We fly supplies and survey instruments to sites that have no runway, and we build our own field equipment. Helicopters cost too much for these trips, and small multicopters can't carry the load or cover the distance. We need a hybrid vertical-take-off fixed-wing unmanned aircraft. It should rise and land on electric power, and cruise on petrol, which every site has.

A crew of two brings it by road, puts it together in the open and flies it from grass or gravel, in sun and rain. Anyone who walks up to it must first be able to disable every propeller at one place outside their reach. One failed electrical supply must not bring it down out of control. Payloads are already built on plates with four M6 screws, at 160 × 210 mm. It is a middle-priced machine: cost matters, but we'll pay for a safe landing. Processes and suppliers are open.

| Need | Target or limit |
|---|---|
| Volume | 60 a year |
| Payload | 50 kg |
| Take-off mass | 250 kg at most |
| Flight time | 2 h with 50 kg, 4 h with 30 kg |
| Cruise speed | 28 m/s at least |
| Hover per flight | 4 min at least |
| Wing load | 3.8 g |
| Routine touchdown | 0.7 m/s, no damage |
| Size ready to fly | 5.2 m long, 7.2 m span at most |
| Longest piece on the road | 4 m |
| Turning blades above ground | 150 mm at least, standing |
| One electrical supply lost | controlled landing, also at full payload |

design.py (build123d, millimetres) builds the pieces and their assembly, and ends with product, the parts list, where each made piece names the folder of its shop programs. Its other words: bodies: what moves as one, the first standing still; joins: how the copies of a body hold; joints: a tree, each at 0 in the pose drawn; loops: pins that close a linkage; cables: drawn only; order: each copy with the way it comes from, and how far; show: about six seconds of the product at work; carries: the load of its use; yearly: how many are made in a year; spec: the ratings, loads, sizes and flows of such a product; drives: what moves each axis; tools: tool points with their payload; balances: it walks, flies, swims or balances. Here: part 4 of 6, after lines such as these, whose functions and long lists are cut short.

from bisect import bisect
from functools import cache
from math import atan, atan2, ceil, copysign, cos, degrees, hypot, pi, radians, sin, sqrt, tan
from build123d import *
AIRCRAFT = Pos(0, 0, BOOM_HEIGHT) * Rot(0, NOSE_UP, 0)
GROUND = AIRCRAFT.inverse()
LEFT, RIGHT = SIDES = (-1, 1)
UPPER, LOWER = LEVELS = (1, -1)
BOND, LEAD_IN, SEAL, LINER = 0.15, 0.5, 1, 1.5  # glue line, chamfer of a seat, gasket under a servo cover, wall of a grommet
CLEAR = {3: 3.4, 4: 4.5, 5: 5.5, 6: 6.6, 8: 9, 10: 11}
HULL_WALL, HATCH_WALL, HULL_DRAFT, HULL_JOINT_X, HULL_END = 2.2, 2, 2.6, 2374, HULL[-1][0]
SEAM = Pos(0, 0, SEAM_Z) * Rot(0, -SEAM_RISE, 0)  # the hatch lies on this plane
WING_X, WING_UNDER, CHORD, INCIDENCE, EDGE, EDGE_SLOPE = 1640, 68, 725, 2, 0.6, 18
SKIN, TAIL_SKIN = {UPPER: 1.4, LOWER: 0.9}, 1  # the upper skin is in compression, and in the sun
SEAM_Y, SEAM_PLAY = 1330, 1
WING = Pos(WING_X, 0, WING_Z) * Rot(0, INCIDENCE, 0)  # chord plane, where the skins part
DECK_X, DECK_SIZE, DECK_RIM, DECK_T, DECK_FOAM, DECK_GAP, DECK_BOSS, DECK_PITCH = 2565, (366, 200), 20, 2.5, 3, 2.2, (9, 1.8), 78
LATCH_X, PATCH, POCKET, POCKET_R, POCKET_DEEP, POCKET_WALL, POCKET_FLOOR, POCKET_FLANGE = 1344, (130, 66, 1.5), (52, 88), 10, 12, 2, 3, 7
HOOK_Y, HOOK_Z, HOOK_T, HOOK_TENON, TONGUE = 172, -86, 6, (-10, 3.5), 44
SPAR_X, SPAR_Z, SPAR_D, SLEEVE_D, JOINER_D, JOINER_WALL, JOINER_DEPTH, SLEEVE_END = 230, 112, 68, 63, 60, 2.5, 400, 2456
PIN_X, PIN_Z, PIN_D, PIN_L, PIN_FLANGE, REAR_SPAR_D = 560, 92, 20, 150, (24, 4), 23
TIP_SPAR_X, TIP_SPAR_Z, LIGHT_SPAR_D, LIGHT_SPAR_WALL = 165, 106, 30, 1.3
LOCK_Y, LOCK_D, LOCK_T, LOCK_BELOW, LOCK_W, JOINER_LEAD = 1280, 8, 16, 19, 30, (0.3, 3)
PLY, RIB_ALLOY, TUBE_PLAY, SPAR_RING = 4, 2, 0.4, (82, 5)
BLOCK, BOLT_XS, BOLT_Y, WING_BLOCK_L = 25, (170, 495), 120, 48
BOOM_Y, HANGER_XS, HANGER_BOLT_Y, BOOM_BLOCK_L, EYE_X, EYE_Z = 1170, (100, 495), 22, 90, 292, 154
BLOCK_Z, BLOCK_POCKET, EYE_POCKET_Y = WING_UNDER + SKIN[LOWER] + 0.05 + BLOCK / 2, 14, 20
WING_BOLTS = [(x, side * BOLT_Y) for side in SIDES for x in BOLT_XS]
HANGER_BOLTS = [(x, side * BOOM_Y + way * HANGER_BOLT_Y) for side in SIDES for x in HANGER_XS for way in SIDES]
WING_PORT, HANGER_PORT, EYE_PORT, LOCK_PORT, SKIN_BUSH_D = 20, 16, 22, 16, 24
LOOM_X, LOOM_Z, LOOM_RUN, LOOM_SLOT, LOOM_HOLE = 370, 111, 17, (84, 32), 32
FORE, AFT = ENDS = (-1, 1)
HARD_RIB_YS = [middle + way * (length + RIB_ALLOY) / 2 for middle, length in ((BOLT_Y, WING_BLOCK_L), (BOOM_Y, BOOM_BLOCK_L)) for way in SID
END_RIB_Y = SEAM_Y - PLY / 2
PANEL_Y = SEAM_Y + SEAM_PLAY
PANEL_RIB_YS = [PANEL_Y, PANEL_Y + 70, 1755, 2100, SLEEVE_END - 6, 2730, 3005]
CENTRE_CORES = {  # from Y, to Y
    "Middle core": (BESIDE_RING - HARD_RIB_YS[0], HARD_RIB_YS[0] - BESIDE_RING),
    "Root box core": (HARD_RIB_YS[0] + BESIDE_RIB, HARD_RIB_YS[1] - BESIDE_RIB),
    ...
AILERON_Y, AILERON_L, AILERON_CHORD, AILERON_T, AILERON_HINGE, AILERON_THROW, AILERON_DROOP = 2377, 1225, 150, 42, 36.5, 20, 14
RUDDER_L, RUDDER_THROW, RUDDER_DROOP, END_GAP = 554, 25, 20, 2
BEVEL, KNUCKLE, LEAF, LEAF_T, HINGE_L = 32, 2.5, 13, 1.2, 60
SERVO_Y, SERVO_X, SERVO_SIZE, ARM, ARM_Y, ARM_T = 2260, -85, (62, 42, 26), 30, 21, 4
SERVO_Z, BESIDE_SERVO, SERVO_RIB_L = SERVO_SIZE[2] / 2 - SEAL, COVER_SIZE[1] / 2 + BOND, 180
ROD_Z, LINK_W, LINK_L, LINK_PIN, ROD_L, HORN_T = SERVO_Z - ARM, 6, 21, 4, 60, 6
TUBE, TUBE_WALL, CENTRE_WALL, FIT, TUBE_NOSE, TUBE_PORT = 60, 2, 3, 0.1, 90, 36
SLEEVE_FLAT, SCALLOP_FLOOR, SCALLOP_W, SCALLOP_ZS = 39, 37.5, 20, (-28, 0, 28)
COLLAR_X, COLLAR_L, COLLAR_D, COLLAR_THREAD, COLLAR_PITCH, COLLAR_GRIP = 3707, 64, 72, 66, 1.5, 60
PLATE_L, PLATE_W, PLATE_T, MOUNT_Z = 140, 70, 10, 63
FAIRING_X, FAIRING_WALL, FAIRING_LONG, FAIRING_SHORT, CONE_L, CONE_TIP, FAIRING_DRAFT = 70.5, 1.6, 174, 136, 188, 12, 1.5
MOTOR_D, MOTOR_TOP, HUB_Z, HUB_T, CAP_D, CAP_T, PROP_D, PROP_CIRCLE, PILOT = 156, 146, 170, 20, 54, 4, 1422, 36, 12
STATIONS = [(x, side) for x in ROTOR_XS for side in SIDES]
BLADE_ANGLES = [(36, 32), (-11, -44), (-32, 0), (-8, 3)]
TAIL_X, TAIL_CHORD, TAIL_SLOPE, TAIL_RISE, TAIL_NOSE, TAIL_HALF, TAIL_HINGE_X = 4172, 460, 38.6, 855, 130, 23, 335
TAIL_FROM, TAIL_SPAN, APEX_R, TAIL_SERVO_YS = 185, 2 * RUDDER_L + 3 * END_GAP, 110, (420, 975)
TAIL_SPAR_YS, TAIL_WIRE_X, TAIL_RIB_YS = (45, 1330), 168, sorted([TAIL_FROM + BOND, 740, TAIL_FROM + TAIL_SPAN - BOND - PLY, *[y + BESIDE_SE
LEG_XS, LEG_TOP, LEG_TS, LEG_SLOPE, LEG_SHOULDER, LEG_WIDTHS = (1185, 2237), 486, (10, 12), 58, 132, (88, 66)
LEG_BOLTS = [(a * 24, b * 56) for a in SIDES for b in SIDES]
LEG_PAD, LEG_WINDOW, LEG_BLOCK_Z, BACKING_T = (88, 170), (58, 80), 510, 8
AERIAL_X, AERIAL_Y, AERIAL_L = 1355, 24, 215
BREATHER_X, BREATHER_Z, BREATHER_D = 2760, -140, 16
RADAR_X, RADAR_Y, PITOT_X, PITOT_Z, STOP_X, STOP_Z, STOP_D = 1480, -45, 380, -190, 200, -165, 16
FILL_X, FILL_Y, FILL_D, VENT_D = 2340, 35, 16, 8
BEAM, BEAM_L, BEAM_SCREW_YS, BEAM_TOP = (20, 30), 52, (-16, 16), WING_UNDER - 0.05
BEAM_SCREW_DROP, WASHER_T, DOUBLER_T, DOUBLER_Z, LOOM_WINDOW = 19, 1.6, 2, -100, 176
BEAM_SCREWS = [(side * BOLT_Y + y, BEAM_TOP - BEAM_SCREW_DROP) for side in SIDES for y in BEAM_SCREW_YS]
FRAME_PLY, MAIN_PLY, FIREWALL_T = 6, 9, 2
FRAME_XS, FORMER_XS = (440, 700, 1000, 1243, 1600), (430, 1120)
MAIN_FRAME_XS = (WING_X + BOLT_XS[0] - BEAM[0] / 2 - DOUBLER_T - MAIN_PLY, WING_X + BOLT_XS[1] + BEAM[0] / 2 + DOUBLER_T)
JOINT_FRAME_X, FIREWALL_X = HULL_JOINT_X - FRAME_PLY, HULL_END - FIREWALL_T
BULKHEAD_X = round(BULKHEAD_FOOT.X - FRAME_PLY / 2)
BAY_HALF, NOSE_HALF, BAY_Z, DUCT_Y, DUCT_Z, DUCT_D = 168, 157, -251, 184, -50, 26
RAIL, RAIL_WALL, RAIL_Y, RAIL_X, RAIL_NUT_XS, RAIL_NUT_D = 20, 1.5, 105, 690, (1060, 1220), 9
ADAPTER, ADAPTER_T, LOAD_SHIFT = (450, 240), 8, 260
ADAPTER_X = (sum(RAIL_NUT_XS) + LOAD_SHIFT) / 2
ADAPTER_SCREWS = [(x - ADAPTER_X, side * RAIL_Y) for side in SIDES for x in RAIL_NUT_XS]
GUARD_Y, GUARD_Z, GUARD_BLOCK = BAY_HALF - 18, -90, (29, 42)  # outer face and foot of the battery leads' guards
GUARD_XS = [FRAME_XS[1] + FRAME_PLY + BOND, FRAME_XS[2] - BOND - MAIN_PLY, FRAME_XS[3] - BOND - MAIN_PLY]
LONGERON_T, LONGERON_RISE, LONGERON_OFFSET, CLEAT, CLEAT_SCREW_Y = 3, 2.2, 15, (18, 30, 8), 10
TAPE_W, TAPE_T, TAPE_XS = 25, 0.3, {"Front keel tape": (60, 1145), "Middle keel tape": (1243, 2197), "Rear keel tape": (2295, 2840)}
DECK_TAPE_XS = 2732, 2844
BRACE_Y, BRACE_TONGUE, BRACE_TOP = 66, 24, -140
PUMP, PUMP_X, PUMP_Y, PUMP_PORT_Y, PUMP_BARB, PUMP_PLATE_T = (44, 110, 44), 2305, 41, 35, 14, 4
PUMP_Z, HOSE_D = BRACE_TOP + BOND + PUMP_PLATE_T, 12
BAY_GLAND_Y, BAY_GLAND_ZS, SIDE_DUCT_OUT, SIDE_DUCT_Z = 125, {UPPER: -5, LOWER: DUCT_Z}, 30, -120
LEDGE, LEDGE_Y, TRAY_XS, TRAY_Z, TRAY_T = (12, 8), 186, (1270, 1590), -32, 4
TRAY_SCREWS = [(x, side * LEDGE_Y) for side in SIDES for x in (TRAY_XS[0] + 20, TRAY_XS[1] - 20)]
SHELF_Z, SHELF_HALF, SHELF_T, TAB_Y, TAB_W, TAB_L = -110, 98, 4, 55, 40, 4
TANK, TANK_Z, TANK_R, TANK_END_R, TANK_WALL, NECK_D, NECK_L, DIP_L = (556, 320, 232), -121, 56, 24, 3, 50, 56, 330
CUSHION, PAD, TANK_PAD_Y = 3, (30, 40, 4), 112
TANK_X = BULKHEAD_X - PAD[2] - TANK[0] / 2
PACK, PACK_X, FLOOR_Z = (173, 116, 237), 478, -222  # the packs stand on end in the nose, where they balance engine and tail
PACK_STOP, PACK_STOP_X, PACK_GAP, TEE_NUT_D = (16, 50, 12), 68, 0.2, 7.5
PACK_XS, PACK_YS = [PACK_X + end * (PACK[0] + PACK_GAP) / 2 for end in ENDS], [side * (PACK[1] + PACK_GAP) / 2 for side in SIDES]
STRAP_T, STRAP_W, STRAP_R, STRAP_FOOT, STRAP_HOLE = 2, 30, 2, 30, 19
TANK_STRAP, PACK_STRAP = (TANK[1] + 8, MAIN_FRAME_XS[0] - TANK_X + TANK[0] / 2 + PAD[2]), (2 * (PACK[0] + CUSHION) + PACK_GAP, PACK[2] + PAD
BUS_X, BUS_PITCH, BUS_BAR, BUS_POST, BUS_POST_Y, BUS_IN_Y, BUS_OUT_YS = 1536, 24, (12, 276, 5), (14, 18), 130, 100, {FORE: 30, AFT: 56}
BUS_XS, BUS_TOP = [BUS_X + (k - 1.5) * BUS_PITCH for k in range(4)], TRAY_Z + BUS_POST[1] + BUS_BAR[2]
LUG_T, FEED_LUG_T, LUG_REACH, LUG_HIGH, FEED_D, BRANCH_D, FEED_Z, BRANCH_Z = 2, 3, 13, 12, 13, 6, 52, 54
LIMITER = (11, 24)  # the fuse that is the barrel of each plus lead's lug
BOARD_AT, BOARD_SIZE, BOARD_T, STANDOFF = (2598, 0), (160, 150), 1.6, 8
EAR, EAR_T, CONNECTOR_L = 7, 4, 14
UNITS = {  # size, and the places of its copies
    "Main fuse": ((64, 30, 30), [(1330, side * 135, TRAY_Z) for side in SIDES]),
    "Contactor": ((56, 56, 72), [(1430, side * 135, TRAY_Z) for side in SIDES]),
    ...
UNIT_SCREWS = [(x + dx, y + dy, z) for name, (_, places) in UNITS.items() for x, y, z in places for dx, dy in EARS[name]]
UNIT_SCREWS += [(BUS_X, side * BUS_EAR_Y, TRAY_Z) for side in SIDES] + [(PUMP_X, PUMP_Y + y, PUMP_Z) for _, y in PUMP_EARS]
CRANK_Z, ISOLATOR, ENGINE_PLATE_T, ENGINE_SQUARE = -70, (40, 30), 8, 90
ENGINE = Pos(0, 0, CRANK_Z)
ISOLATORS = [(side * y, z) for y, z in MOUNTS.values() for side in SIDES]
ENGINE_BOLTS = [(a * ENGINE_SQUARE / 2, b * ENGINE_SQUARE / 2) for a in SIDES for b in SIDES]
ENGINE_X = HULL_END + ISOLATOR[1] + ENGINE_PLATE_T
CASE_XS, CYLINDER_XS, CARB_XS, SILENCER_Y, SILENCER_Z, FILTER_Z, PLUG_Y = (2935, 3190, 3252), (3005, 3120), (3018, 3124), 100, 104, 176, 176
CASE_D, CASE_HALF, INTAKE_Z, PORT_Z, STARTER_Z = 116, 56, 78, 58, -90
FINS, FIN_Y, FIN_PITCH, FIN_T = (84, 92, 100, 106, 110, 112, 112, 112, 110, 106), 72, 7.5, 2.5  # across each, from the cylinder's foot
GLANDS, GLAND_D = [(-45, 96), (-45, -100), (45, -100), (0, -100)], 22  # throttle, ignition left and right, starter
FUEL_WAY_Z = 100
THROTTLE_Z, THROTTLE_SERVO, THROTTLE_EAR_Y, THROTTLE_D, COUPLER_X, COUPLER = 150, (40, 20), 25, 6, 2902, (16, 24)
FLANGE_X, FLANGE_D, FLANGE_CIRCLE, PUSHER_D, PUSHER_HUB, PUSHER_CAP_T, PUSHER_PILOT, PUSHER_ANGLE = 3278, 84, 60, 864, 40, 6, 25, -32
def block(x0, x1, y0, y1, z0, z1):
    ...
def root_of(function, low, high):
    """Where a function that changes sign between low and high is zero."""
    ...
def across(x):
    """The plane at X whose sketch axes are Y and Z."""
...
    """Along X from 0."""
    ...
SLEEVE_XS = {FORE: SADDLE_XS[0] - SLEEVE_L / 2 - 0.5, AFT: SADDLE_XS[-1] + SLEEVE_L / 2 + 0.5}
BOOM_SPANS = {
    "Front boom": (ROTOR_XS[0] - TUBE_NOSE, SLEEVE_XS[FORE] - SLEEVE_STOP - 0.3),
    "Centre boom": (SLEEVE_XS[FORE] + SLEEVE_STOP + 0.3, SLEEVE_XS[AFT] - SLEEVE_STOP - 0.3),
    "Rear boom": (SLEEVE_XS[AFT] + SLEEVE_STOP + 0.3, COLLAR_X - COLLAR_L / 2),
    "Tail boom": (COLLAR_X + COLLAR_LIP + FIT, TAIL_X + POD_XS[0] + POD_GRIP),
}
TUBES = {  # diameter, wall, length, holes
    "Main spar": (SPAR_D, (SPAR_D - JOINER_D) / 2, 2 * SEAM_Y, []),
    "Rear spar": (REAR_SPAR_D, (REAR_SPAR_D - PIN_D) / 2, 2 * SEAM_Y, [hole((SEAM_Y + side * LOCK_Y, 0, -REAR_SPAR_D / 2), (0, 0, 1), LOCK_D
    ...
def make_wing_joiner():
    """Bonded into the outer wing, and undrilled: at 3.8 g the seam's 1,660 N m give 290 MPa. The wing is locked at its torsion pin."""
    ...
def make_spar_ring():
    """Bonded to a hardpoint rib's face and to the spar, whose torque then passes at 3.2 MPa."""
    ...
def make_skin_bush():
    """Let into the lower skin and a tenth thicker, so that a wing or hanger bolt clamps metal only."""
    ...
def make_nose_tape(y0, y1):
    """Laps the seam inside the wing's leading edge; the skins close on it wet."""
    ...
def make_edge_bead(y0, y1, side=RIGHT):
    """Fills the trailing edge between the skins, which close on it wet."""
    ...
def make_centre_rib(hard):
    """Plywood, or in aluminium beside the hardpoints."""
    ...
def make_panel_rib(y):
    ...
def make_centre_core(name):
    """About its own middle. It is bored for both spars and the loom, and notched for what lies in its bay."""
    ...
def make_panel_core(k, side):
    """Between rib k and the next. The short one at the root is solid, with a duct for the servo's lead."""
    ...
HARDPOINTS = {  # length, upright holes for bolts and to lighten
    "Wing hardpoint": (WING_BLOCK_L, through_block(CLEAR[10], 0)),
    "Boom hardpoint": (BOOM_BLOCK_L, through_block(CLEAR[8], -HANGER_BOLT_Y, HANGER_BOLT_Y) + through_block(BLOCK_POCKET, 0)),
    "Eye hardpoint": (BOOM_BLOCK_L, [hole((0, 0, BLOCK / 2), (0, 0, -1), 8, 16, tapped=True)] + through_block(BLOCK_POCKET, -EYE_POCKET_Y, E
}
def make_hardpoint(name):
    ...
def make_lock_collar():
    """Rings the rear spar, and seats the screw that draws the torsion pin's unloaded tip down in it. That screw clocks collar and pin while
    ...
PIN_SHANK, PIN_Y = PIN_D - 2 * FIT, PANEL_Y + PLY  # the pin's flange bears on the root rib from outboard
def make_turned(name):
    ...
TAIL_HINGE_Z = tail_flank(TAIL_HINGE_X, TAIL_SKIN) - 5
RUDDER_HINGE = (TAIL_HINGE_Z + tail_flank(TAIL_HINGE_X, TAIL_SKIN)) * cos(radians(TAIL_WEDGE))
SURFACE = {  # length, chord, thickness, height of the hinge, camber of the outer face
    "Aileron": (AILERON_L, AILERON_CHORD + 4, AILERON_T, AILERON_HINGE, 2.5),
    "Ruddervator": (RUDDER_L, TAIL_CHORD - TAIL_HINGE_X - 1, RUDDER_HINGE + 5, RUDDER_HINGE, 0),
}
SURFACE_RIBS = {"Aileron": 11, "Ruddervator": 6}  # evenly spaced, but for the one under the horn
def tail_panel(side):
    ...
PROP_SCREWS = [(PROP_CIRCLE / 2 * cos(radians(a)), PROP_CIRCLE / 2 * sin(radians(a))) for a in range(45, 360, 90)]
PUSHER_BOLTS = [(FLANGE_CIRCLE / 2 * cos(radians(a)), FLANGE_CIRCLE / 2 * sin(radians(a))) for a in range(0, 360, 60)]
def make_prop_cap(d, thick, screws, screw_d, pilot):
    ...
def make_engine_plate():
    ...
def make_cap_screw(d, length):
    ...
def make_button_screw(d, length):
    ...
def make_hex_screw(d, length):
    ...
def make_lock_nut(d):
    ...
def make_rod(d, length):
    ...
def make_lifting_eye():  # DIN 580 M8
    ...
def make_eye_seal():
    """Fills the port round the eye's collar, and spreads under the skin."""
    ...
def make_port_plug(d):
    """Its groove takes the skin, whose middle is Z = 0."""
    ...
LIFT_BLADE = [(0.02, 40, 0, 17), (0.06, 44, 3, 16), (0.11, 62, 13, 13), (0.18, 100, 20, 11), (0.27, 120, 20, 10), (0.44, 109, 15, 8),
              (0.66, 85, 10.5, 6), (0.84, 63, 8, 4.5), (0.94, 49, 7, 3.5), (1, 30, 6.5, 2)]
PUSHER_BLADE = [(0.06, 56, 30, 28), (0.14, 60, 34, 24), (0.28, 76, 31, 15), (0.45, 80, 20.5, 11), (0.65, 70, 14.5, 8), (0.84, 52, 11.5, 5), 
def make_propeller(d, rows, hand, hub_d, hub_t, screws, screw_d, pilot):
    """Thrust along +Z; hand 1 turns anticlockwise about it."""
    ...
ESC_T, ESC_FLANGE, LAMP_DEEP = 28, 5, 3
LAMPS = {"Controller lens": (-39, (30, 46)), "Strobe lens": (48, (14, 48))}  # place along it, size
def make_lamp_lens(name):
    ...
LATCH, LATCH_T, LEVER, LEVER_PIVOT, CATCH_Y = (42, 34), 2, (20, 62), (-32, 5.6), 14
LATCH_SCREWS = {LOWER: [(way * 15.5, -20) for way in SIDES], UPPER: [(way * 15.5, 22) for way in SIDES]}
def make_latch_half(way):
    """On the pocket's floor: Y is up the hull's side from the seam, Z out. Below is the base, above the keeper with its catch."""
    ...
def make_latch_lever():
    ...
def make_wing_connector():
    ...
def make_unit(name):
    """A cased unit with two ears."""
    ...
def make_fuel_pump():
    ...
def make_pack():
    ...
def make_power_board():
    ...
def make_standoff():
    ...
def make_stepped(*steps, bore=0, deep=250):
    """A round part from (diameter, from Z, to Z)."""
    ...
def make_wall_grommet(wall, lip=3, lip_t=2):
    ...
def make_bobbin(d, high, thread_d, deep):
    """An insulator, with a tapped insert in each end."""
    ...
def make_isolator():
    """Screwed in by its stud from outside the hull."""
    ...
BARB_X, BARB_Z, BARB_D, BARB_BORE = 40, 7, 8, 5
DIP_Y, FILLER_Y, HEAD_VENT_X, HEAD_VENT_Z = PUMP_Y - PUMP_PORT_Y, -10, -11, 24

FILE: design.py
def make_tank_head():
    """Stays shut, and has three separate ways. The dip tube feeds through a felt filter near the middle of the floor, and is the level probe too;
    the plain tube beside it fills and empties; the third way vents."""
    with BuildPart() as head:
        add([along_z(NECK_D - 16, -12, 0), along_z(NECK_D + 2, 0, 2 * BARB_Z), along_z(5, 0, HEAD_VENT_Z, HEAD_VENT_X)])
        add([along_z(10, -DIP_L, 0, 0, DIP_Y), along_z(20, -DIP_L, 25 - DIP_L, 0, DIP_Y), along_z(8, -DIP_L, 0, 0, FILLER_Y)])
        for y in (DIP_Y, FILLER_Y):
            add(along_x(BARB_D, 0, BARB_X, y, BARB_Z))
            add([along_z(6, -DIP_L, BARB_Z + 3, 0, y), along_x(BARB_BORE, 0, BARB_X, y, BARB_Z)], mode=Mode.SUBTRACT)
        add(along_z(3, -12, HEAD_VENT_Z, HEAD_VENT_X), mode=Mode.SUBTRACT)
    return head.part


def make_pitot():
    """Its mast stands square on the skin, and its tube points along the line of flight."""
    forward = heading(PITOT_PLACE.inverse(), -1, 0, 0)
    with BuildPart() as pitot:
        add([along_z(8, -14, 0.1), along_z(22, 0.1, 4), along_z(12, 4, 56)])
        add(Solid.make_cylinder(3, 90, Plane((0, 0, 48), z_dir=forward)))
        add(Solid.make_cylinder(1, 70, Plane(Vector(0, 0, 48) + forward * 20, z_dir=forward)), mode=Mode.SUBTRACT)
    return pitot.part


def make_lug(screw_d, thick, barrel_d, high):
    with BuildPart() as lug:
        with BuildSketch():
            with Locations((0, LUG_REACH / 2)):
                SlotCenterToCenter(LUG_REACH, max(11, barrel_d + 1), rotation=90)
            Circle(screw_d / 2 + 0.15, mode=Mode.SUBTRACT)
        extrude(amount=thick)
        add(along_z(barrel_d, 0, high, 0, LUG_REACH))
    return lug.part


def make_pad(*size):
    with BuildPart() as pad:
        Box(*size, align=HEAD)
    return pad.part


def make_tank_cushion():
    with BuildPart() as cushion:
        with BuildSketch():
            RectangleRounded(TANK[1] + 2 * CUSHION, TANK[2] + 2 * CUSHION, TANK_R + CUSHION)
            RectangleRounded(*TANK[1:], TANK_R, mode=Mode.SUBTRACT)
            Rectangle(LOOM_WINDOW, TANK[2], align=UPWARD, mode=Mode.SUBTRACT)
        extrude(amount=MAIN_PLY)
    return cushion.part


def make_rib_grommet():
    with BuildPart() as grommet:
        for grow, thick, mode in ((LINER, RIB_ALLOY + 2, Mode.ADD), (2 * LINER, RIB_ALLOY, Mode.SUBTRACT), (0, RIB_ALLOY, Mode.ADD), (-LINER, 9, Mode.SUBTRACT)):
            with BuildSketch():
                SlotOverall(LOOM_SLOT[0] + 2 * grow, LOOM_SLOT[1] + 2 * grow)
            extrude(amount=thick / 2, both=True, mode=mode)
    return grommet.part


def make_tube_grommet(d, wall, outside=TUBE):
    """Lines a hole in the top of a boom that lies along X."""
    with BuildPart() as grommet:
        Cylinder(d / 2 + LINER, TUBE, align=FOOT)
        add(along_x(outside + 2, -d, d), mode=Mode.INTERSECT)
        add(along_x(outside, -d, d) - along_x(TUBE - 2 * wall, -d, d) - along_z(d, 0, TUBE), mode=Mode.SUBTRACT)
        add([along_x(TUBE - 2 * wall - 2, -d, d), along_z(d - 2 * LINER, 0, TUBE)], mode=Mode.SUBTRACT)
    return grommet.part


def make_generator():
    with BuildPart() as generator:
        add(along_x(176, ENGINE_X, CASE_XS[0]))
        chamfer(generator.edges().sort_by(Axis.X)[-1], 8)
        add(block(ENGINE_X, CASE_XS[0], -100, 100, -80, 80), mode=Mode.INTERSECT)
        add([along_x(8, ENGINE_X, ENGINE_X + 20, y, z) for y, z in ENGINE_BOLTS], mode=Mode.SUBTRACT)
    return generator.part


def bolt_heads(plane, points, d=10, high=6):
    hexagon = Face(Wire.make_polygon([(d / 2 * cos(k * pi / 3), d / 2 * sin(k * pi / 3)) for k in range(6)]))
    return [Solid.extrude(plane * (Pos(*point) * hexagon), plane.z_dir * high) for point in points]


def make_engine():
    """The crankcase, with its ribbed nose and the pads for cylinders, intakes and starter."""
    x0, x1, nose = CASE_XS
    with BuildPart() as engine:
        add([along_x(CASE_D - 8, x0, x1), Solid.make_cone(40, 26, nose - x1, across(x1)), along_x(60, nose - 10, nose)])
        add([along_x(CASE_D + 8, x, x + 8) for x in (x0, sum(CYLINDER_XS) / 2 - 4, x1 - 8)])
        rib = Solid.extrude(Face(Wire.make_polygon([(x1, -2, 20), (x1, -2, 57), (nose - 9, -2, 29), (nose - 9, -2, 20)])), (0, 4, 0))
        add([rib.rotate(Axis.X, 45 * k) for k in range(8)])
        add(bolt_heads(across(x1), [(52 * cos(a), 52 * sin(a)) for a in (radians(22.5 + 45 * k) for k in range(8))]))
        extrude([Plane.XZ * rounded(88, 88, 12, x) for x in CYLINDER_XS], CASE_HALF, both=True)
        extrude([rounded(70, 62, 12, x) for x in CARB_XS], INTAKE_Z, dir=(0, 0, 1))
        add([block(x, x + 14, -14, 14, STARTER_Z + 27, 0) for x in (x0 + 45, x0 + 105)])
        add(along_x(30.05, x1, nose), mode=Mode.SUBTRACT)
    return engine.part


def make_cylinder():
    """Z points out from the crankshaft, Y up to the exhaust port; the left ones are turned about Y."""
    head = FIN_Y + len(FINS) * FIN_PITCH
    corners = [(a * 33, b * 33) for a in SIDES for b in SIDES]
    with BuildPart() as cylinder:
        with Locations((0, 0, head)):
            with GridLocations(0, 9, 1, 11):
                Box(FINS[-1], FIN_T, PLUG_Y + 4 - head, align=FOOT)
        add(Solid.make_cone(FINS[-1] / 2, FINS[-1] / 2 - 12, PLUG_Y + 4 - head, Plane.XY.offset(head)), mode=Mode.INTERSECT)
        add([along_z(36, head, PLUG_Y + 4), *[along_z(16, head, PLUG_Y + 4, 0.82 * x, 0.82 * y) for x, y in corners]], mode=Mode.SUBTRACT)
        add([along_z(66, CASE_HALF, head + 9), along_z(24, head, PLUG_Y), along_z(FINS[-1] + 2, head - 1, head + 4)])
        extrude([Pos(0, 0, FIN_Y + k * FIN_PITCH) * rounded(size, size - 4, 0.4 * size) for k, size in enumerate(FINS)], FIN_T, dir=(0, 0, 1))
        extrude(Pos(0, 0, CASE_HALF) * rounded(84, 84, 10), 6, dir=(0, 0, 1))
        add(bolt_heads(Plane.XY.offset(CASE_HALF + 6), corners) + bolt_heads(Plane.XY.offset(head + 4), [(0.82 * x, 0.82 * y) for x, y in corners], high=10))
        add(along_y(38, 0, PORT_Z - 4, 0, SILENCER_Y))
        extrude(Plane.XZ.offset(-PORT_Z) * rounded(68, 42, 14, 0, SILENCER_Y), 5, dir=(0, -1, 0))
    return cylinder.part


def make_carburettor():
    """On its reed block, with a diaphragm cover on each side, two mixture needles and the fuel gallery."""
    with BuildPart() as carburettor:
        extrude(Pos(0, 0, INTAKE_Z) * rounded(76, 66, 10), 6, dir=(0, 0, 1))
        add(bolt_heads(Plane.XY.offset(INTAKE_Z + 6), [(a * 30, b * 25) for a in SIDES for b in SIDES], 9, 5))
        add([Solid.make_cone(29, 22, 18, Plane.XY.offset(INTAKE_Z + 6)), along_z(42, INTAKE_Z, FILTER_Z), Solid.make_cone(22, 32, 12, Plane.XY.offset(FILTER_Z - 12))])
        extrude(Pos(0, 0, 102) * rounded(48, 50, 8), 56, dir=(0, 0, 1))
        add([along_y(44, -31, 31, 0, 130), along_y(22, -36, 36, 0, 130), along_x(14, -28, 28, 0, 120), along_x(14, -29, 29, 0, THROTTLE_Z)])
        add([along_y(6, -34, 34, a * 12, 130 + b * 12) for a in SIDES for b in SIDES] + [along_x(6, -36, 36, y, 136) for y in (-15, 15)])
        add(along_x(THROTTLE_D + 0.05, -40, 40, 0, THROTTLE_Z), mode=Mode.SUBTRACT)
    return carburettor.part


def make_air_filter():
    """A pleated element between two lids."""
    with BuildPart() as air_filter:
        add(along_z(92, 34, 42))
        fillet(air_filter.edges().sort_by(Axis.Z)[-1], 5)
        add([along_z(92, 0, 5), *bolt_heads(Plane.XY.offset(42), [(0, 0)], 12, 3)])
        with BuildSketch():
            Polygon(*[((44 - 4 * (k % 2)) * cos(k * pi / 30), (44 - 4 * (k % 2)) * sin(k * pi / 30)) for k in range(60)], align=None)
        extrude(amount=34)
    return air_filter.part


def make_starter():
    x = CASE_XS[0] + 25
    with BuildPart() as starter:
        add([along_x(54, x, x + 110, 0, STARTER_Z), along_x(32, x + 110, x + 126, 0, STARTER_Z)])
        chamfer(starter.edges().filter_by(GeomType.CIRCLE).group_by(SortBy.RADIUS)[-1], 4)
    return starter.part


def make_silencer():
    """A banded can with domed ends on two flanged headers; its tail pipe slants down."""
    x0, x1 = CASE_XS[0] - 16, CASE_XS[1]
    pipe = Plane((x1 - 30, 0, SILENCER_Z + 2), z_dir=(1, 0, -0.45))
    with BuildPart() as silencer:
        add(along_x(72, x0, x1, 0, SILENCER_Z))
        fillet(silencer.edges().filter_by(GeomType.CIRCLE), 22)
        add([along_x(75, x - 4, x + 4, 0, SILENCER_Z) for x in (x0 + 34, sum(CYLINDER_XS) / 2, x1 - 34)])
        add([along_z(36, PORT_Z, SILENCER_Z, x) for x in CYLINDER_XS] + [Solid.make_cylinder(20, 50, pipe)])
        extrude([Pos(0, 0, PORT_Z) * rounded(68, 42, 14, x) for x in CYLINDER_XS], 3, dir=(0, 0, 1))
        add(bolt_heads(Plane.XY.offset(PORT_Z + 3), [(x + way * 26, 0) for x in CYLINDER_XS for way in SIDES], 9, 4))
        add(Solid.make_cylinder(18, 14, pipe.offset(36)), mode=Mode.SUBTRACT)
    return silencer.part


def make_plug_cap():
    with BuildPart() as cap:
        add(along_y(20, 0, 28))
        fillet(cap.edges().sort_by(Axis.Y)[-1], 5)
        add([along_y(23, 0, 6), along_z(12, -26, 0, 0, 16)])
    return cap.part


def make_crankshaft():
    """Z points aft from the propeller flange's face."""
    with BuildPart() as crank:
        Cylinder(FLANGE_D / 2, 16, align=HEAD)
        Cylinder(15, FLANGE_X - CASE_XS[1] - 0.05, align=HEAD)
        Cylinder(PUSHER_PILOT / 2 - 0.02, PUSHER_HUB + PUSHER_CAP_T + 4, align=FOOT)
        with Locations(PUSHER_BOLTS):
            Cylinder(4, 16, align=HEAD, mode=Mode.SUBTRACT)
    return crank.part


COUPLER_SCREW_ZS = (5, COUPLER[1] - 5)


def make_throttle_coupler():
    with BuildPart() as coupler:
        Cylinder(COUPLER[0] / 2, COUPLER[1], align=FOOT)
        add([along_z(THROTTLE_D, 0, COUPLER[1]), *[along_y(4, 0, COUPLER[0], 0, z) for z in COUPLER_SCREW_ZS]], mode=Mode.SUBTRACT)
    return coupler.part


def make_throttle_servo():
    with BuildPart() as servo:
        with Locations((0, 0, ENGINE_X + 12)):
            Box(*THROTTLE_SERVO, 36, align=HEAD)
            Cylinder(THROTTLE_D / 2 + 0.02, 6, align=HEAD, mode=Mode.SUBTRACT)
        with BuildSketch(Plane.XY.offset(ENGINE_X)):
            Rectangle(2 * THROTTLE_EAR_Y + 8, THROTTLE_SERVO[1])
            with GridLocations(2 * THROTTLE_EAR_Y, 0, 2, 1):
                Circle(CLEAR[3] / 2, mode=Mode.SUBTRACT)
        extrude(amount=EAR_T)
    return servo.part


# ---------------------------------------------------------------- places, on the aircraft's axes

CROSSWISE = Plane.YZ.location  # a piece's X, Y, Z along the aircraft's Y, Z, X
SPANWISE, OVER = Rot(90, 0, 0), Rot(180, 0, 0)


def aimed(point, way):
    """For a screw or nut: its Z axis points that way."""
    return Plane(point, z_dir=way).location


def outboard(side, x, y, z):
    """For a tube: its X axis points along the span."""
    return Pos(WING_X + x, side * y, z) * Rot(0, 0, side * 90)


def rib_place(side, middle, thick):
    return Pos(WING_X, side * middle + thick / 2, 0) * SPANWISE


def rudder_seat(side, y):
    turned = OVER if side == RIGHT else Pos()
    return tail_panel(side) * Pos(0, y, 0) * turned * Pos(TAIL_HINGE_X, 0, TAIL_HINGE_Z) * Rot(0, -TAIL_WEDGE, 0) * Pos(0, 0, -RUDDER_HINGE)


class Control:
    """A control surface with its hinges, servo and rod, drooped as it stands without power."""

    def __init__(self, name, kind, seat, servo, droop, throw, hinge_ys, spar_tilt):
        self.name, self.kind, self.servo, self.range = name, kind, servo, [-throw - droop, throw - droop]
        self.length, _, _, high, _ = SURFACE[kind]
        self.skin = SKIN[LOWER] if kind == "Aileron" else TAIL_SKIN
        swing = Pos(0, 0, high) * Rot(0, droop, 0) * Pos(0, 0, -high)
        self.hinge, self.surface, self.horn = seat * Pos(0, 0, high), seat * swing, servo * swing * Pos(0, ARM_Y + (HORN_T - ARM_T) / 2, 0)
        rib_ys = [(self.length - PLY) * (0.5 - n / (SURFACE_RIBS[kind] - 1)) for n in range(SURFACE_RIBS[kind])]
        horn_y = (self.surface.inverse() * self.horn).position.Y
        nearest = min(rib_ys, key=lambda y: abs(y - horn_y))
        self.ribs = [self.surface * Pos(0, (horn_y if y == nearest else y) + PLY / 2, 0) * SPANWISE for y in rib_ys]
        self.fixed_leaves = [self.hinge * Pos(0, y, 0) * Rot(0, spar_tilt, 0) for y in hinge_ys]
        self.moving_leaves = [self.hinge * Pos(0, y, 0) * Rot(0, droop - BEVEL, 0) for y in hinge_ys]
        eye = spot(swing, 0, 0, ROD_Z)
        arm = lambda angle: Pos(SERVO_X, 0, SERVO_Z) * Rot(0, angle, 0)
        angle = root_of(lambda a: (eye - spot(arm(a), 0, 0, -ARM)).length + SERVO_X, -50, 50)
        tip = spot(arm(angle), 0, 0, -ARM)
        self.arm = servo * arm(angle) * Pos(0, ARM_Y, 0)
        self.rod = servo * Pos(tip.X, ARM_Y - (ARM_T + LINK_W) / 2, tip.Z) * Rot(0, -degrees(atan2(eye.Z - tip.Z, eye.X - tip.X)), 0)
        self.rod_end = self.rod * Pos(-SERVO_X, 0, 0)
        self.links = [self.rod, self.rod_end * Rot(0, 180, 0)]


SIDE_NAME = {LEFT: "left", RIGHT: "right"}
RUDDER_YS = [TAIL_FROM + END_GAP + RUDDER_L / 2 + k * (RUDDER_L + END_GAP) for k in range(2)]
AILERONS = [Control(f"{SIDE_NAME[side]} aileron", "Aileron", aileron_seat(side), aileron_seat(side) * Pos(0, side * (SERVO_Y - AILERON_Y), 0),
                    AILERON_DROOP, AILERON_THROW, (-540, -side * 60, 540), 0) for side in SIDES]
RUDDERS = [Control(f"{SIDE_NAME[side]} {which} ruddervator", "Ruddervator", rudder_seat(side, y), rudder_seat(side, servo_y), RUDDER_DROOP, RUDDER_THROW, (-200, 200), TAIL_WEDGE)
           for side in SIDES for which, y, servo_y in zip(("lower", "upper"), RUDDER_YS, TAIL_SERVO_YS)]
CONTROLS = AILERONS + RUDDERS

# A station's X points at the wing; each has an upper and a lower unit of plate, motor and controller.
STATION_PLACES = [Pos(x, side * BOOM_Y, 0) * Rot(0, 0, 180 * (x > WING_X)) for x, side in STATIONS]
LIFT_UNITS = [station * turn for station in STATION_PLACES for turn in (Pos(), OVER)]
DISCS = [Pos(x, side * BOOM_Y, 0) * Rot(0, 0, angle) for (x, side), angles in zip(STATIONS, BLADE_ANGLES) for angle in angles]
ROTORS = [disc * (OVER if k % 2 else Pos()) for k, disc in enumerate(DISCS)]
ROTOR_NAMES = [f"{'front' if x < WING_X else 'rear'} {SIDE_NAME[side]} {level} rotor" for x, side in STATIONS for level in ("upper", "lower")]
HANDS = [side * level * (1 if x < WING_X else -1) for x, side in STATIONS for level in LEVELS]
CONTROLLER = Plane((0, PLATE_W / 2, 0), (-1, 0, 0), (0, 1, 0)).location
SLEEVES = [Pos(SLEEVE_XS[end], side * BOOM_Y, 0) * Rot(0, 0, 180 * (end == FORE)) * CROSSWISE for end in ENDS for side in SIDES]
SLEEVE_OUT = [end * side for end in ENDS for side in SIDES]  # bolt heads face outboard
TIES = [place * Pos(0, SLEEVE_FLAT, 0) * Rot(-90, 0, 0) for place in SLEEVES]
COLLARS = [Pos(COLLAR_X, side * BOOM_Y, 0) * CROSSWISE for side in SIDES]
BOOMS = [Pos(0, side * BOOM_Y, 0) for side in SIDES]
PANELS = [tail_panel(side) for side in SIDES]
LEGS = [GROUND * Pos(x, 0, 0) for x in LEG_XS]
LATCHES = [latch_place(side) for side in SIDES]
LATCH_FIXINGS = [p * Pos(x, y) for level in LEVELS for p in LATCHES for x, y in LATCH_SCREWS[level]]
LONGERONS = {level: [longeron_place(level) * turn * Pos(0, 0, -LONGERON_T / 2) for turn in (OVER, Pos())] for level in LEVELS}
CLEATS = [cleat_place(level, side) for level in LEVELS for side in SIDES]
TANK_PLACE = Pos(TANK_X, 0, TANK_Z)
TANK_STRAP_PLACE = Pos(MAIN_FRAME_XS[0], 0, TANK_Z) * Rot(0, -90, 0)
PACK_STRAPS = [Pos(PACK_X, y, FLOOR_Z) * Rot(0, 0, 90) for y in PACK_YS]
PADS = [strap * Pos(0, x - PACK_X, PACK_STRAP[1]) for strap in PACK_STRAPS for x in PACK_XS]
PADS += [TANK_PLACE * Rot(0, 90 * end, 0) * Pos(0, side * TANK_PAD_Y, TANK[0] / 2 + PAD[2]) for end in ENDS for side in SIDES]
PACK_CUSHIONS = [stop * Pos(-PACK_STOP[0] / 2, 0, FLOOR_Z + PACK_STOP[2] - MAIN_PLY / 2) * Rot(0, 90, 0) for stop in PACK_STOPS]
PACK_CUSHIONS += [strap * Pos(0, end * PACK_STRAP[0] / 2, PACK[2] / 2) * Rot(-90 * end, 0, 0) for strap in PACK_STRAPS for end in ENDS]
PUSHER = ENGINE * Pos(FLANGE_X, 0, 0) * CROSSWISE * Rot(0, 0, 90 + PUSHER_ANGLE)
THROTTLE = ENGINE * Pos(0, 0, THROTTLE_Z) * CROSSWISE
BLOCKS = {
    "Wing hardpoint": [Pos(WING_X + x, side * BOLT_Y, BLOCK_Z) for side in SIDES for x in BOLT_XS],
    "Boom hardpoint": [Pos(WING_X + x, side * BOOM_Y, BLOCK_Z) for side in SIDES for x in HANGER_XS],
    "Eye hardpoint": [Pos(WING_X + EYE_X, side * BOOM_Y, EYE_Z - BLOCK / 2) for side in SIDES],
}
# The bars are minus and plus of the left packs, then of the right. A lug's barrel stands upright, beside the screw on its Y axis.
FEED_LUGS = [Pos(x, SIDES[k // 2] * BUS_IN_Y, BUS_TOP) * Rot(0, 0, 90 - 90 * SIDES[k // 2] * SIDES[k % 2]) for k, x in enumerate(BUS_XS)]
BRANCH_LUGS = {(end, side): [Pos(x, side * BUS_OUT_YS[end], BUS_TOP) * Rot(0, 0, 90 - 90 * side) for x in BUS_XS] for end in ENDS for side in SIDES}
FAIRING_TIP = TUBE + 1 + 2 * FAIRING_WALL
FUEL_GLANDS = [Pos(JOINT_FRAME_X, y, z) * CROSSWISE for y, z in BAY_GLANDS] + [Pos(FRAME_XS[4], side * (BAY_HALF + SIDE_DUCT_OUT), SIDE_DUCT_Z) * CROSSWISE for side in SIDES]


def placed(piece, *places):
    return [AIRCRAFT * place * piece for place in places or [Pos()]]


if __name__ == "__main__":
    lift_propeller = lambda hand: make_propeller(PROP_D, LIFT_BLADE, hand, CAP_D + 2, HUB_T, PROP_SCREWS, 5, PILOT)
    propeller_places = lambda hand: [disc * Pos(0, 0, LEVELS[k % 2] * (HUB_Z + HUB_T / 2)) for k, disc in enumerate(DISCS) if HANDS[k] == hand]
    unit = lambda name: placed(make_unit(name), *[Pos(*at) for at in UNITS[name][1]])
    lens = lambda name: placed(make_lamp_lens(name), *[p * CONTROLLER * Pos(LAMPS[name][0], 0, ESC_T - LAMP_DEEP) for p in LIFT_UNITS])

    boom = lambda name: placed(make_tube(*TUBES[name]), *[place * Pos(BOOM_SPANS[name][0], 0, 0) for place in BOOMS])
    frame = lambda make, x: placed(make(x), Pos(x, 0, 0) * CROSSWISE)
    panel_rib = lambda k: placed(make_panel_rib(PANEL_RIB_YS[k]), *[rib_place(side, PANEL_RIB_YS[k] + PLY / 2, PLY) for side in SIDES])
    centre_core = lambda name, *sides: placed(make_centre_core(name), *[Pos(WING_X, side * sum(CENTRE_CORES[name]) / 2, 0) for side in sides])
    panel_core = lambda k, side: placed(make_panel_core(k, side), Pos(WING_X, 0, 0))
    tail_bays = lambda panels, first: [p * Pos(0, y + PLY, 0) for p in panels for y in TAIL_RIB_YS[first:-1:2]]
    surface_ribs = lambda controls: [p for c in controls for p in c.ribs]
    toward_wing, from_wing = Pos(FAIRING_X, 0, 0), Rot(0, 0, 180) * Pos(FAIRING_X, 0, 0)
    beam_faces = MAIN_FRAME_XS[0], MAIN_FRAME_XS[1] + MAIN_PLY
    arc, branch_lugs = data_plate_arc(), sum(BRANCH_LUGS.values(), [])
    assembly = Compound(children=[
        *placed(make_hull_side(LEFT)),  # Left hull side
        *placed(make_hull_side(RIGHT)),  # Right hull side
        *placed(make_hatch_seal(LEFT)),  # Left hatch seal
        *placed(make_hatch_seal(RIGHT)),  # Right hatch seal
        *placed(make_tail_cone(LEFT)),  # Left tail cone
        *placed(make_tail_cone(RIGHT)),  # Right tail cone
        *placed(make_seam_tape(DECK_TAPE_XS, UPPER)),  # Deck tape
        *placed(make_deck_layer(0, DECK_FOAM, window=True)),  # Deck seal
        *placed(make_deck_layer(DECK_GAP, DECK_T)),  # Deck panel
        *placed(make_button_screw(4, 12), *[p * Pos(0, 0, DECK_GAP + DECK_T) for p in DECK_PLACES]),  # Deck screw
        *placed(make_stepped((13, 0, 1), (7, 1, 8), bore=4, deep=7), *[p * Pos(0, 0, -HULL_WALL - BOND) * OVER for p in DECK_PLACES]),  # Deck nut
        *placed(make_hatch(), SEAM),  # Hatch
        *frame(make_hatch_former, FORMER_XS[0]),  # Front hatch former
        *frame(make_hatch_former, FORMER_XS[1]),  # Rear hatch former
        *placed(make_hatch_hook(), *[Pos(FRAME_XS[0], side * HOOK_Y + HOOK_T / 2, HOOK_Z) * SPANWISE for side in SIDES]),  # Hatch hook
        *placed(make_latch_half(LOWER), *LATCHES),  # Latch base
        *placed(make_latch_lever(), *LATCHES),  # Latch lever
        *placed(make_latch_half(UPPER), *LATCHES),  # Latch keeper
        *placed(make_latch_patch(LEFT)),  # Left latch patch
        *placed(make_latch_patch(RIGHT)),  # Right latch patch
        *placed(make_hull_pocket(LEFT)),  # Left hull pocket
        *placed(make_hull_pocket(RIGHT)),  # Right hull pocket
        *placed(make_button_screw(3, 10), *[p * Pos(0, 0, LATCH_T) for p in LATCH_FIXINGS]),  # Latch screw
        *placed(make_stepped((10, 0, 1), (5.5, 1, 4), bore=3), *[p * Pos(0, 0, -POCKET_FLOOR) * OVER for p in LATCH_FIXINGS]),  # Latch nut
        *frame(make_bay_frame, FRAME_XS[0]),  # Nose frame
        *frame(make_bay_frame, FRAME_XS[1]),  # Battery frame
        *frame(make_bay_frame, FRAME_XS[2]),  # Bay frame
        *frame(make_bay_frame, FRAME_XS[3]),  # Leg frame
        *frame(make_bay_frame, FRAME_XS[4]),  # Tray frame
        *frame(make_main_frame, MAIN_FRAME_XS[0]),  # Front main frame
        *frame(make_main_frame, MAIN_FRAME_XS[1]),  # Rear main frame
        *placed(make_leg_bulkhead(), Pos(BULKHEAD_X, 0, 0) * CROSSWISE),  # Leg bulkhead
        *frame(make_joint_frame, JOINT_FRAME_X),  # Joint frame
        *frame(make_joint_frame, HULL_JOINT_X),  # Cone frame
        *placed(make_firewall(), Pos(FIREWALL_X, 0, 0) * CROSSWISE),  # Firewall
        *placed(make_wall_grommet(FIREWALL_T, 1, 1.5), *[ENGINE * Pos(FIREWALL_X, y, z) * CROSSWISE for y, z in GLANDS]),  # Grommet
        *placed(make_wall_grommet(FRAME_PLY), *FUEL_GLANDS),  # Bay gland
        *frame(make_frame_doubler, DOUBLER_XS[0]),  # Front frame doubler
        *frame(make_frame_doubler, DOUBLER_XS[1]),  # Rear frame doubler
        *placed(make_wing_beam(), *[Pos(WING_X + x, side * BOLT_Y, BEAM_TOP - BEAM[1] / 2) for x in BOLT_XS for side in SIDES]),  # Wing beam
        *placed(make_button_screw(6, 30), *[aimed((x + end * WASHER_T, y, z), (end, 0, 0)) for x, end in zip(beam_faces, ENDS) for y, z in BEAM_SCREWS]),  # Beam screw
        *placed(make_stepped((18, 0, WASHER_T), bore=6.4), *[aimed((x, y, z), (end, 0, 0)) for x, end in zip(beam_faces, ENDS) for y, z in BEAM_SCREWS]),  # Beam washer
        *placed(make_longeron(UPPER), *LONGERONS[UPPER]),  # Upper longeron
        *placed(make_longeron(LOWER), *LONGERONS[LOWER]),  # Lower longeron
        *placed(make_engine_cleat(), *CLEATS),  # Engine cleat
        *placed(make_button_screw(4, 12), *[p * CLEAT_SEAT * Pos(0, way * CLEAT_SCREW_Y, LONGERON_T) for p in CLEATS for way in SIDES]),  # Cleat screw
        *placed(make_seam_tape(TAPE_XS["Front keel tape"])),  # Front keel tape
        *placed(make_seam_tape(TAPE_XS["Middle keel tape"])),  # Middle keel tape
        *placed(make_seam_tape(TAPE_XS["Rear keel tape"])),  # Rear keel tape
        *placed(make_fuel_wall(), Pos(FRAME_XS[4] + FRAME_PLY + BOND, 0, 0) * CROSSWISE),  # Fuel wall
        *placed(make_payload_rail(), *[Pos(RAIL_X, side * RAIL_Y, BAY_Z - RAIL / 2) for side in SIDES]),  # Payload rail
        *placed(make_stepped((13, 0, 1), (RAIL_NUT_D, -14, 0), bore=6), *[Pos(x, side * RAIL_Y, BAY_Z) for side in SIDES for x in RAIL_NUT_XS]),  # Rail nut
        *placed(make_tray_ledge(), *[Pos(0, side * LEDGE_Y, TRAY_Z - TRAY_T) for side in SIDES]),  # Tray ledge
        *placed(make_payload_adapter(), Pos(ADAPTER_X, 0, BAY_Z)),  # Payload adapter
        *placed(make_button_screw(6, 16), *[Pos(ADAPTER_X + x, y, BAY_Z + ADAPTER_T) for x, y in ADAPTER_SCREWS]),  # Adapter screw
        *placed(make_lead_guard(), *[Pos(0, side * (GUARD_Y - FRAME_PLY / 2) + FRAME_PLY / 2, 0) * SPANWISE for side in SIDES]),  # Lead guard
        *placed(make_guard_block(), *[Pos(x, side * (GUARD_Y + BOND + GUARD_BLOCK[0] / 2), GUARD_Z + GUARD_BLOCK[1] / 2) * CROSSWISE for side in SIDES for x in GUARD_XS]),  # Guard block
        *placed(make_floor_cradle(), Pos()),  # Floor cradle
        *placed(make_battery_floor(), Pos(0, 0, FLOOR_Z - FRAME_PLY)),  # Battery floor
        *placed(make_pack_stop(), *[stop * Pos(0, 0, FLOOR_Z) for stop in PACK_STOPS]),  # Pack stop
        *placed(make_pad(MAIN_PLY, PACK_STOP[1], CUSHION), *PACK_CUSHIONS),  # Pack cushion
        *placed(make_pack(), *[Pos(x, y, FLOOR_Z) for x in PACK_XS for y in PACK_YS]),  # Lift pack
        *placed(make_strap(*PACK_STRAP), *PACK_STRAPS),  # Pack strap
        *placed(make_button_screw(6, 10), *[Pos(x, y, FLOOR_Z + STRAP_T) for x, y in PACK_SCREWS]),  # Pack strap screw
        *placed(make_stepped((19, -1.5, 0), (TEE_NUT_D, 0, FRAME_PLY - 0.5), bore=6), *[Pos(x, y, FLOOR_Z - FRAME_PLY) for x, y in PACK_SCREWS]),  # Pack strap nut
        *placed(make_fuel_tank(), TANK_PLACE),  # Fuel tank
        *placed(make_tank_head(), TANK_PLACE * NECK),  # Tank head
        *placed(make_stepped((22, 0.1, 1.5), (FILL_D, -22, 0.1), (8, -36, -22), bore=5), FILL_PLACE),  # Fuel coupling
        *placed(make_stepped((22, 0, 3), bore=FILL_D), FILL_PLACE * Pos(0, 0, -HULL_WALL - 0.1) * OVER),  # Coupling nut
        *placed(make_stepped((20, 0.05, 0.8), (VENT_D - FIT, -5, 0.05), (5, -18, -5), bore=3), VENT_PLACE),  # Vent fitting
        *placed(make_pump_plate(), Pos(0, 0, PUMP_Z - PUMP_PLATE_T)),  # Pump plate
        *placed(make_fuel_pump(), Pos(PUMP_X, PUMP_Y, PUMP_Z)),  # Fuel pump
        *placed(make_fuel_conduit(), ENGINE * Pos(0, 0, FUEL_WAY_Z)),  # Fuel conduit
        *placed(make_tank_cushion(), *[Pos(x, 0, TANK_Z) * CROSSWISE for x in MAIN_FRAME_XS]),  # Tank cushion
        *placed(make_pad(*PAD), *PADS),  # Foam pad
        *placed(make_strap(*TANK_STRAP), TANK_STRAP_PLACE),  # Tank strap
        *placed(make_button_screw(6, 20), *[TANK_STRAP_PLACE * Pos(0, side * strap_hole_y(TANK_STRAP[0]), STRAP_T) for side in SIDES]),  # Tank strap screw
        *placed(make_lock_nut(6), *[TANK_STRAP_PLACE * Pos(0, side * strap_hole_y(TANK_STRAP[0]), -MAIN_PLY) * OVER for side in SIDES]),  # Tank strap nut
        *placed(make_power_tray(), Pos(0, 0, TRAY_Z - TRAY_T)),  # Power tray
        *placed(make_button_screw(4, 12), *[Pos(x, y, TRAY_Z) for x, y in TRAY_SCREWS]),  # Tray screw
        *placed(make_bobbin(*BUS_POST, 4, 7), *[Pos(x, y, TRAY_Z) for x, y in BUS_POSTS]),  # Bus insulator
        *placed(make_bus_bar(), *[Pos(x, 0, BUS_TOP - BUS_BAR[2]) for x in BUS_XS]),  # Bus bar
        *placed(make_button_screw(4, 10), *[Pos(x, y, z) * turn for z, turn in ((TRAY_Z - TRAY_T, OVER), (BUS_TOP, Pos())) for x, y in BUS_POSTS]),  # Bus screw
        *placed(make_lug(6, FEED_LUG_T, FEED_D + 1, LUG_HIGH), *FEED_LUGS),  # Feed lug
        *placed(make_button_screw(6, 16), *[p * Pos(0, 0, FEED_LUG_T) for p in FEED_LUGS]),  # Feed screw
        *placed(make_lock_nut(6), *[p * Pos(0, 0, -BUS_BAR[2]) * OVER for p in FEED_LUGS]),  # Feed nut
        *placed(make_lug(5, LUG_T, BRANCH_D + 1, LUG_HIGH), *branch_lugs[::2]),  # Branch lug
        *placed(make_lug(5, LUG_T, *LIMITER), *branch_lugs[1::2]),  # Branch fuse
        *placed(make_button_screw(5, 8), *[p * Pos(0, 0, LUG_T) for p in branch_lugs]),  # Terminal screw
        *placed(make_bus_cover(), Pos(BUS_X, 0, TRAY_Z)),  # Bus cover
        *placed(make_avionics_shelf(), Pos(0, 0, SHELF_Z - SHELF_T)),  # Avionics shelf
        *unit("Main fuse"),  # Main fuse
        *unit("Contactor"),  # Contactor
        *unit("Avionics battery"),  # Avionics battery
        *unit("Charger"),  # Charger
        *unit("Satellite receiver"),  # Satellite receiver
        *unit("Autopilot"),  # Autopilot
        *unit("Radio"),  # Radio
        *unit("Ignition unit"),  # Ignition unit
        *unit("Generator regulator"),  # Generator regulator
        *placed(make_button_screw(4, 8), *[Pos(x, y, z + EAR_T) for x, y, z in UNIT_SCREWS]),  # Unit screw
        *placed(make_standoff(), *[Pos(x, y, SHELF_Z) for x, y in STANDOFFS]),  # Standoff
        *placed(make_power_board(), Pos(*BOARD_AT, SHELF_Z + STANDOFF)),  # Power board
        *placed(make_button_screw(3, 6), *[Pos(x, y, SHELF_Z + STANDOFF + BOARD_T) for x, y in STANDOFFS]),  # Board screw
        *placed(make_stepped((8, -14, 0.1), (18, 0.1, 18), (11, 18, 120), (14, 120, AERIAL_L)), AERIAL_PLACE),  # Aerial
        *placed(make_lock_nut(8), AERIAL_PLACE * Pos(0, 0, -HULL_WALL - 0.05) * OVER),  # Aerial nut
        *placed(make_pitot(), PITOT_PLACE),  # Pitot probe
        *placed(make_lock_nut(8), PITOT_PLACE * Pos(0, 0, -HULL_WALL - 0.1) * OVER),  # Pitot nut
        *placed(make_stepped((31.5, -HULL_WALL - 0.2, 0), (44, -28, -HULL_WALL - 0.2)), RADAR_PLACE),  # Height radar
        *placed(make_stepped((STOP_D, -26, 0.1), (21, 0.1, 2.5), (13, 2.5, 5)), STOP_PLACE),  # Stop switch
        *placed(make_stepped((22, 0, 3), bore=STOP_D), STOP_PLACE * Pos(0, 0, -HULL_WALL - 0.4) * OVER),  # Switch nut
        *placed(make_stepped((BREATHER_D, -10, 0.1), (21, 0.1, 2.5), (13, 2.5, 5)), BREATHER_PLACE),  # Breather
        *placed(make_stepped((22, 0, 3), bore=BREATHER_D), BREATHER_PLACE * Pos(0, 0, -HULL_WALL - 0.6) * OVER),  # Breather nut
        *placed(make_leg_arch(LEG_TS[0]), LEGS[0]),  # Front leg arch
        *placed(make_leg_arch(LEG_TS[1]), LEGS[1]),  # Leg arch
        *placed(make_foot(LEG_TS[0]), LEGS[0] * Rot(0, 0, 180), LEGS[0]),  # Front foot
        *placed(make_foot(LEG_TS[1]), LEGS[1] * Rot(0, 0, 180), LEGS[1]),  # Rear foot
        *placed(make_leg_packing(LEG_XS[0], inside=False), LEGS[0]),  # Front leg pad
        *placed(make_leg_packing(LEG_XS[1], inside=False), LEGS[1]),  # Rear leg pad
        *placed(make_leg_packing(LEG_XS[0], inside=True), LEGS[0]),  # Front leg block
        *placed(make_leg_packing(LEG_XS[1], inside=True), LEGS[1]),  # Rear leg block
        *placed(make_tube(*TUBES["Leg bush"]), *[p * Pos(x, y, LEG_TOP) * Rot(0, -90, 0) for p in LEGS for x, y in LEG_BOLTS]),  # Leg bush
        *placed(make_backing_plate(), LEGS[0] * Pos(0, 0, LEG_BLOCK_Z)),  # Backing plate
        *placed(make_leg_plate(), LEGS[1] * Pos(0, 0, LEG_BLOCK_Z)),  # Leg plate
        *placed(make_leg_brace(), *[Pos(0, side * BRACE_Y + MAIN_PLY / 2, 0) * SPANWISE for side in SIDES]),  # Leg brace
        *placed(make_cap_screw(6, 45), *[p * Pos(x, y, LEG_TOP - t) * OVER for p, t in zip(LEGS, LEG_TS) for x, y in LEG_BOLTS]),  # Leg bolt

        *placed(make_isolator(), *[ENGINE * Pos(HULL_END, y, z) * CROSSWISE for y, z in ISOLATORS]),  # Isolator
        *placed(make_hex_screw(8, 16), *[ENGINE * aimed((ENGINE_X, y, z), (1, 0, 0)) for y, z in ISOLATORS]),  # Isolator screw
        *placed(make_engine_plate(), ENGINE * Pos(ENGINE_X - ENGINE_PLATE_T, 0, 0) * CROSSWISE),  # Engine plate
        *placed(make_cap_screw(8, 25), *[ENGINE * aimed((ENGINE_X - ENGINE_PLATE_T, y, z), (-1, 0, 0)) for y, z in ENGINE_BOLTS]),  # Engine bolt
        *placed(make_engine(), ENGINE),  # Engine
        *placed(make_generator(), ENGINE),  # Generator
        *placed(make_silencer(), *[ENGINE * Pos(0, side * SILENCER_Y, 0) for side in SIDES]),  # Silencer
        *placed(make_cylinder(), *[ENGINE * Pos(x, 0, 0) * Rot(0, 0, 90 + 90 * side) * SPANWISE for side in SIDES for x in CYLINDER_XS]),  # Cylinder
        *placed(make_carburettor(), *[ENGINE * Pos(x, 0, 0) for x in CARB_XS]),  # Carburettor
        *placed(make_starter(), ENGINE),  # Starter
        *placed(make_air_filter(), *[ENGINE * Pos(x, 0, FILTER_Z) for x in CARB_XS]),  # Air filter
        *placed(make_plug_cap(), *[ENGINE * Pos(x, side * PLUG_Y, 0) * Rot(0, 0, 90 - 90 * side) for side in SIDES for x in CYLINDER_XS]),  # Plug cap
        *placed(make_crankshaft(), PUSHER),  # Crankshaft
        *placed(make_propeller(PUSHER_D, PUSHER_BLADE, -1, 96, PUSHER_HUB, PUSHER_BOLTS, 8, PUSHER_PILOT), PUSHER * Pos(0, 0, PUSHER_HUB / 2) * OVER),  # Pusher propeller
        *placed(make_prop_cap(FLANGE_D, PUSHER_CAP_T, PUSHER_BOLTS, 8, PUSHER_PILOT), PUSHER * Pos(0, 0, PUSHER_HUB)),  # Pusher cap
        *placed(make_cap_screw(8, 60), *[PUSHER * Pos(x, y, PUSHER_HUB + PUSHER_CAP_T) for x, y in PUSHER_BOLTS]),  # Pusher bolt
        *placed(make_throttle_servo(), THROTTLE),  # Throttle servo
        *placed(make_rod(THROTTLE_D - 0.02, 19), THROTTLE * Pos(0, 0, COUPLER_X + 11.05)),  # Throttle servo output
        *placed(make_button_screw(3, 10), *[THROTTLE * Pos(side * THROTTLE_EAR_Y, 0, ENGINE_X + EAR_T) for side in SIDES]),  # Throttle servo screw
        *placed(make_throttle_coupler(), THROTTLE * Pos(0, 0, COUPLER_X)),  # Throttle coupler
        *placed(make_rod(4, 5), *[THROTTLE * aimed((0, COUPLER[0] / 2 - 0.01, COUPLER_X + z), (0, 1, 0)) for z in COUPLER_SCREW_ZS]),  # Coupler screw
        *placed(make_rod(THROTTLE_D - 0.02, 252), THROTTLE * Pos(0, 0, COUPLER_X + 265)),  # Throttle shaft

        *placed(make_centre_skin(UPPER), WING),  # Upper centre skin
        *placed(make_centre_skin(LOWER), WING),  # Lower centre skin
        *placed(make_tube(*TUBES["Main spar"]), outboard(RIGHT, SPAR_X, -SEAM_Y, SPAR_Z)),  # Main spar
        *placed(make_tube(*TUBES["Rear spar"]), outboard(RIGHT, PIN_X, -SEAM_Y, PIN_Z)),  # Rear spar
        *placed(make_centre_rib(hard=False), *[rib_place(side, END_RIB_Y, PLY) for side in SIDES]),  # Centre rib
        *placed(make_centre_rib(hard=True), *[rib_place(side, y, RIB_ALLOY) for side in SIDES for y in HARD_RIB_YS]),  # Hardpoint rib
        *placed(make_rib_grommet(), *[rib_place(side, y, 0) * Pos(LOOM_X, LOOM_Z) for side in SIDES for y in HARD_RIB_YS]),  # Rib grommet
        *placed(make_spar_ring(), *[rib_place(side, y + way * (RIB_ALLOY + SPAR_RING[1] + 2 * BOND) / 2, SPAR_RING[1]) * Pos(SPAR_X, SPAR_Z) for side in SIDES for y, way in zip(HARD_RIB_YS, 2 * SIDES)]),  # Spar ring
        *centre_core("Middle core", RIGHT),  # Middle core
        *centre_core("Root box core", *SIDES),  # Root box core
        *centre_core("Centre core", *SIDES),  # Centre core
        *centre_core("Boom box core", *SIDES),  # Boom box core
        *centre_core("End core", *SIDES),  # End core
        *placed(make_nose_tape(-SEAM_Y, SEAM_Y), WING),  # Centre nose tape
        *placed(make_edge_bead(-SEAM_Y, SEAM_Y), WING),  # Centre edge bead
        *placed(make_hardpoint("Wing hardpoint"), *BLOCKS["Wing hardpoint"]),  # Wing hardpoint
        *placed(make_hardpoint("Boom hardpoint"), *BLOCKS["Boom hardpoint"]),  # Boom hardpoint
        *placed(make_hardpoint("Eye hardpoint"), *BLOCKS["Eye hardpoint"]),  # Eye hardpoint
        *placed(make_button_screw(6, 12), *[p * aimed((0, way * (HARDPOINTS[name][0] / 2 + RIB_ALLOY), 0), (0, way, 0)) for way in SIDES for name in BLOCKS for p in BLOCKS[name]]),  # Hardpoint screw
        *placed(make_lock_collar(), *[rib_place(side, LOCK_Y, LOCK_T) * Pos(PIN_X, PIN_Z) for side in SIDES]),  # Lock collar
        *placed(make_button_screw(LOCK_D, 25), *[Pos(WING_X + PIN_X, side * LOCK_Y, PIN_Z - LOCK_BELOW) * OVER for side in SIDES]),  # Wing lock screw
        *placed(make_skin_bush(), *[Pos(WING_X + x, y, BEAM_TOP) for x, y in WING_BOLTS + HANGER_BOLTS]),  # Skin bush
        *placed(make_cap_screw(10, 50), *[p * Pos(0, 0, BLOCK / 2) for p in BLOCKS["Wing hardpoint"]]),  # Wing bolt

        *placed(make_port_plug(WING_PORT), *[on_wing(*bolt) for bolt in WING_BOLTS]),  # Wing bolt plug
        *placed(make_port_plug(HANGER_PORT), *[on_wing(*bolt) for bolt in HANGER_BOLTS]),  # Hanger bolt plug
        *placed(make_lifting_eye(), *[p * Pos(0, 0, BLOCK / 2) for p in BLOCKS["Eye hardpoint"]]),  # Lifting eye
        *placed(make_eye_seal(), *[p * Pos(0, 0, BLOCK / 2) for p in BLOCKS["Eye hardpoint"]]),  # Eye seal
        *placed(make_data_plate(), Plane(arc @ 0, arc % 0, (arc % 0).cross(Vector(0, 1, 0))).location),  # Data plate
        *placed(make_wing_fillet(LEFT)),  # Left wing fillet
        *placed(make_wing_fillet(RIGHT)),  # Right wing fillet
        *placed(make_wing_connector(), *[Pos(WING_X + LOOM_X, side * (SEAM_Y + SEAM_PLAY / 2), LOOM_Z) * Rot(side * 90, 0, 0) for side in SIDES]),  # Wing socket
        *placed(make_wing_connector(), *[Pos(WING_X + LOOM_X, side * (SEAM_Y + SEAM_PLAY / 2), LOOM_Z) * Rot(-side * 90, 0, 0) for side in SIDES]),  # Wing plug

        *placed(make_panel_skin(UPPER, LEFT), WING),  # Left upper wing skin
        *placed(make_panel_skin(LOWER, LEFT), WING),  # Left lower wing skin
        *placed(make_panel_skin(UPPER, RIGHT), WING),  # Right upper wing skin
        *placed(make_panel_skin(LOWER, RIGHT), WING),  # Right lower wing skin
        *placed(make_tube(*TUBES["Outer spar"]), *[outboard(side, SPAR_X, PANEL_Y, SPAR_Z) for side in SIDES]),  # Outer spar
        *placed(make_wing_joiner(), *[outboard(side, SPAR_X, SEAM_Y - JOINER_DEPTH, SPAR_Z) for side in SIDES]),  # Wing joiner
        *placed(make_tube(*TUBES["Tip spar"]), *[outboard(side, TIP_SPAR_X, PANEL_RIB_YS[3], TIP_SPAR_Z) for side in SIDES]),  # Tip spar
        *placed(make_turned("Torsion pin"), *[Pos(WING_X + PIN_X, side * PIN_Y, PIN_Z) * Rot(-side * 90, 0, 0) for side in SIDES]),  # Torsion pin
        *panel_rib(0),  # Wing rib A
        *panel_rib(1),  # Wing rib B
        *panel_rib(2),  # Wing rib C
        *panel_rib(3),  # Wing rib D
        *panel_rib(4),  # Wing rib E
        *panel_rib(5),  # Wing rib F
        *panel_rib(6),  # Wing rib G
        *panel_core(0, LEFT),  # Left wing core A
        *panel_core(1, LEFT),  # Left wing core B
        *panel_core(2, LEFT),  # Left wing core C
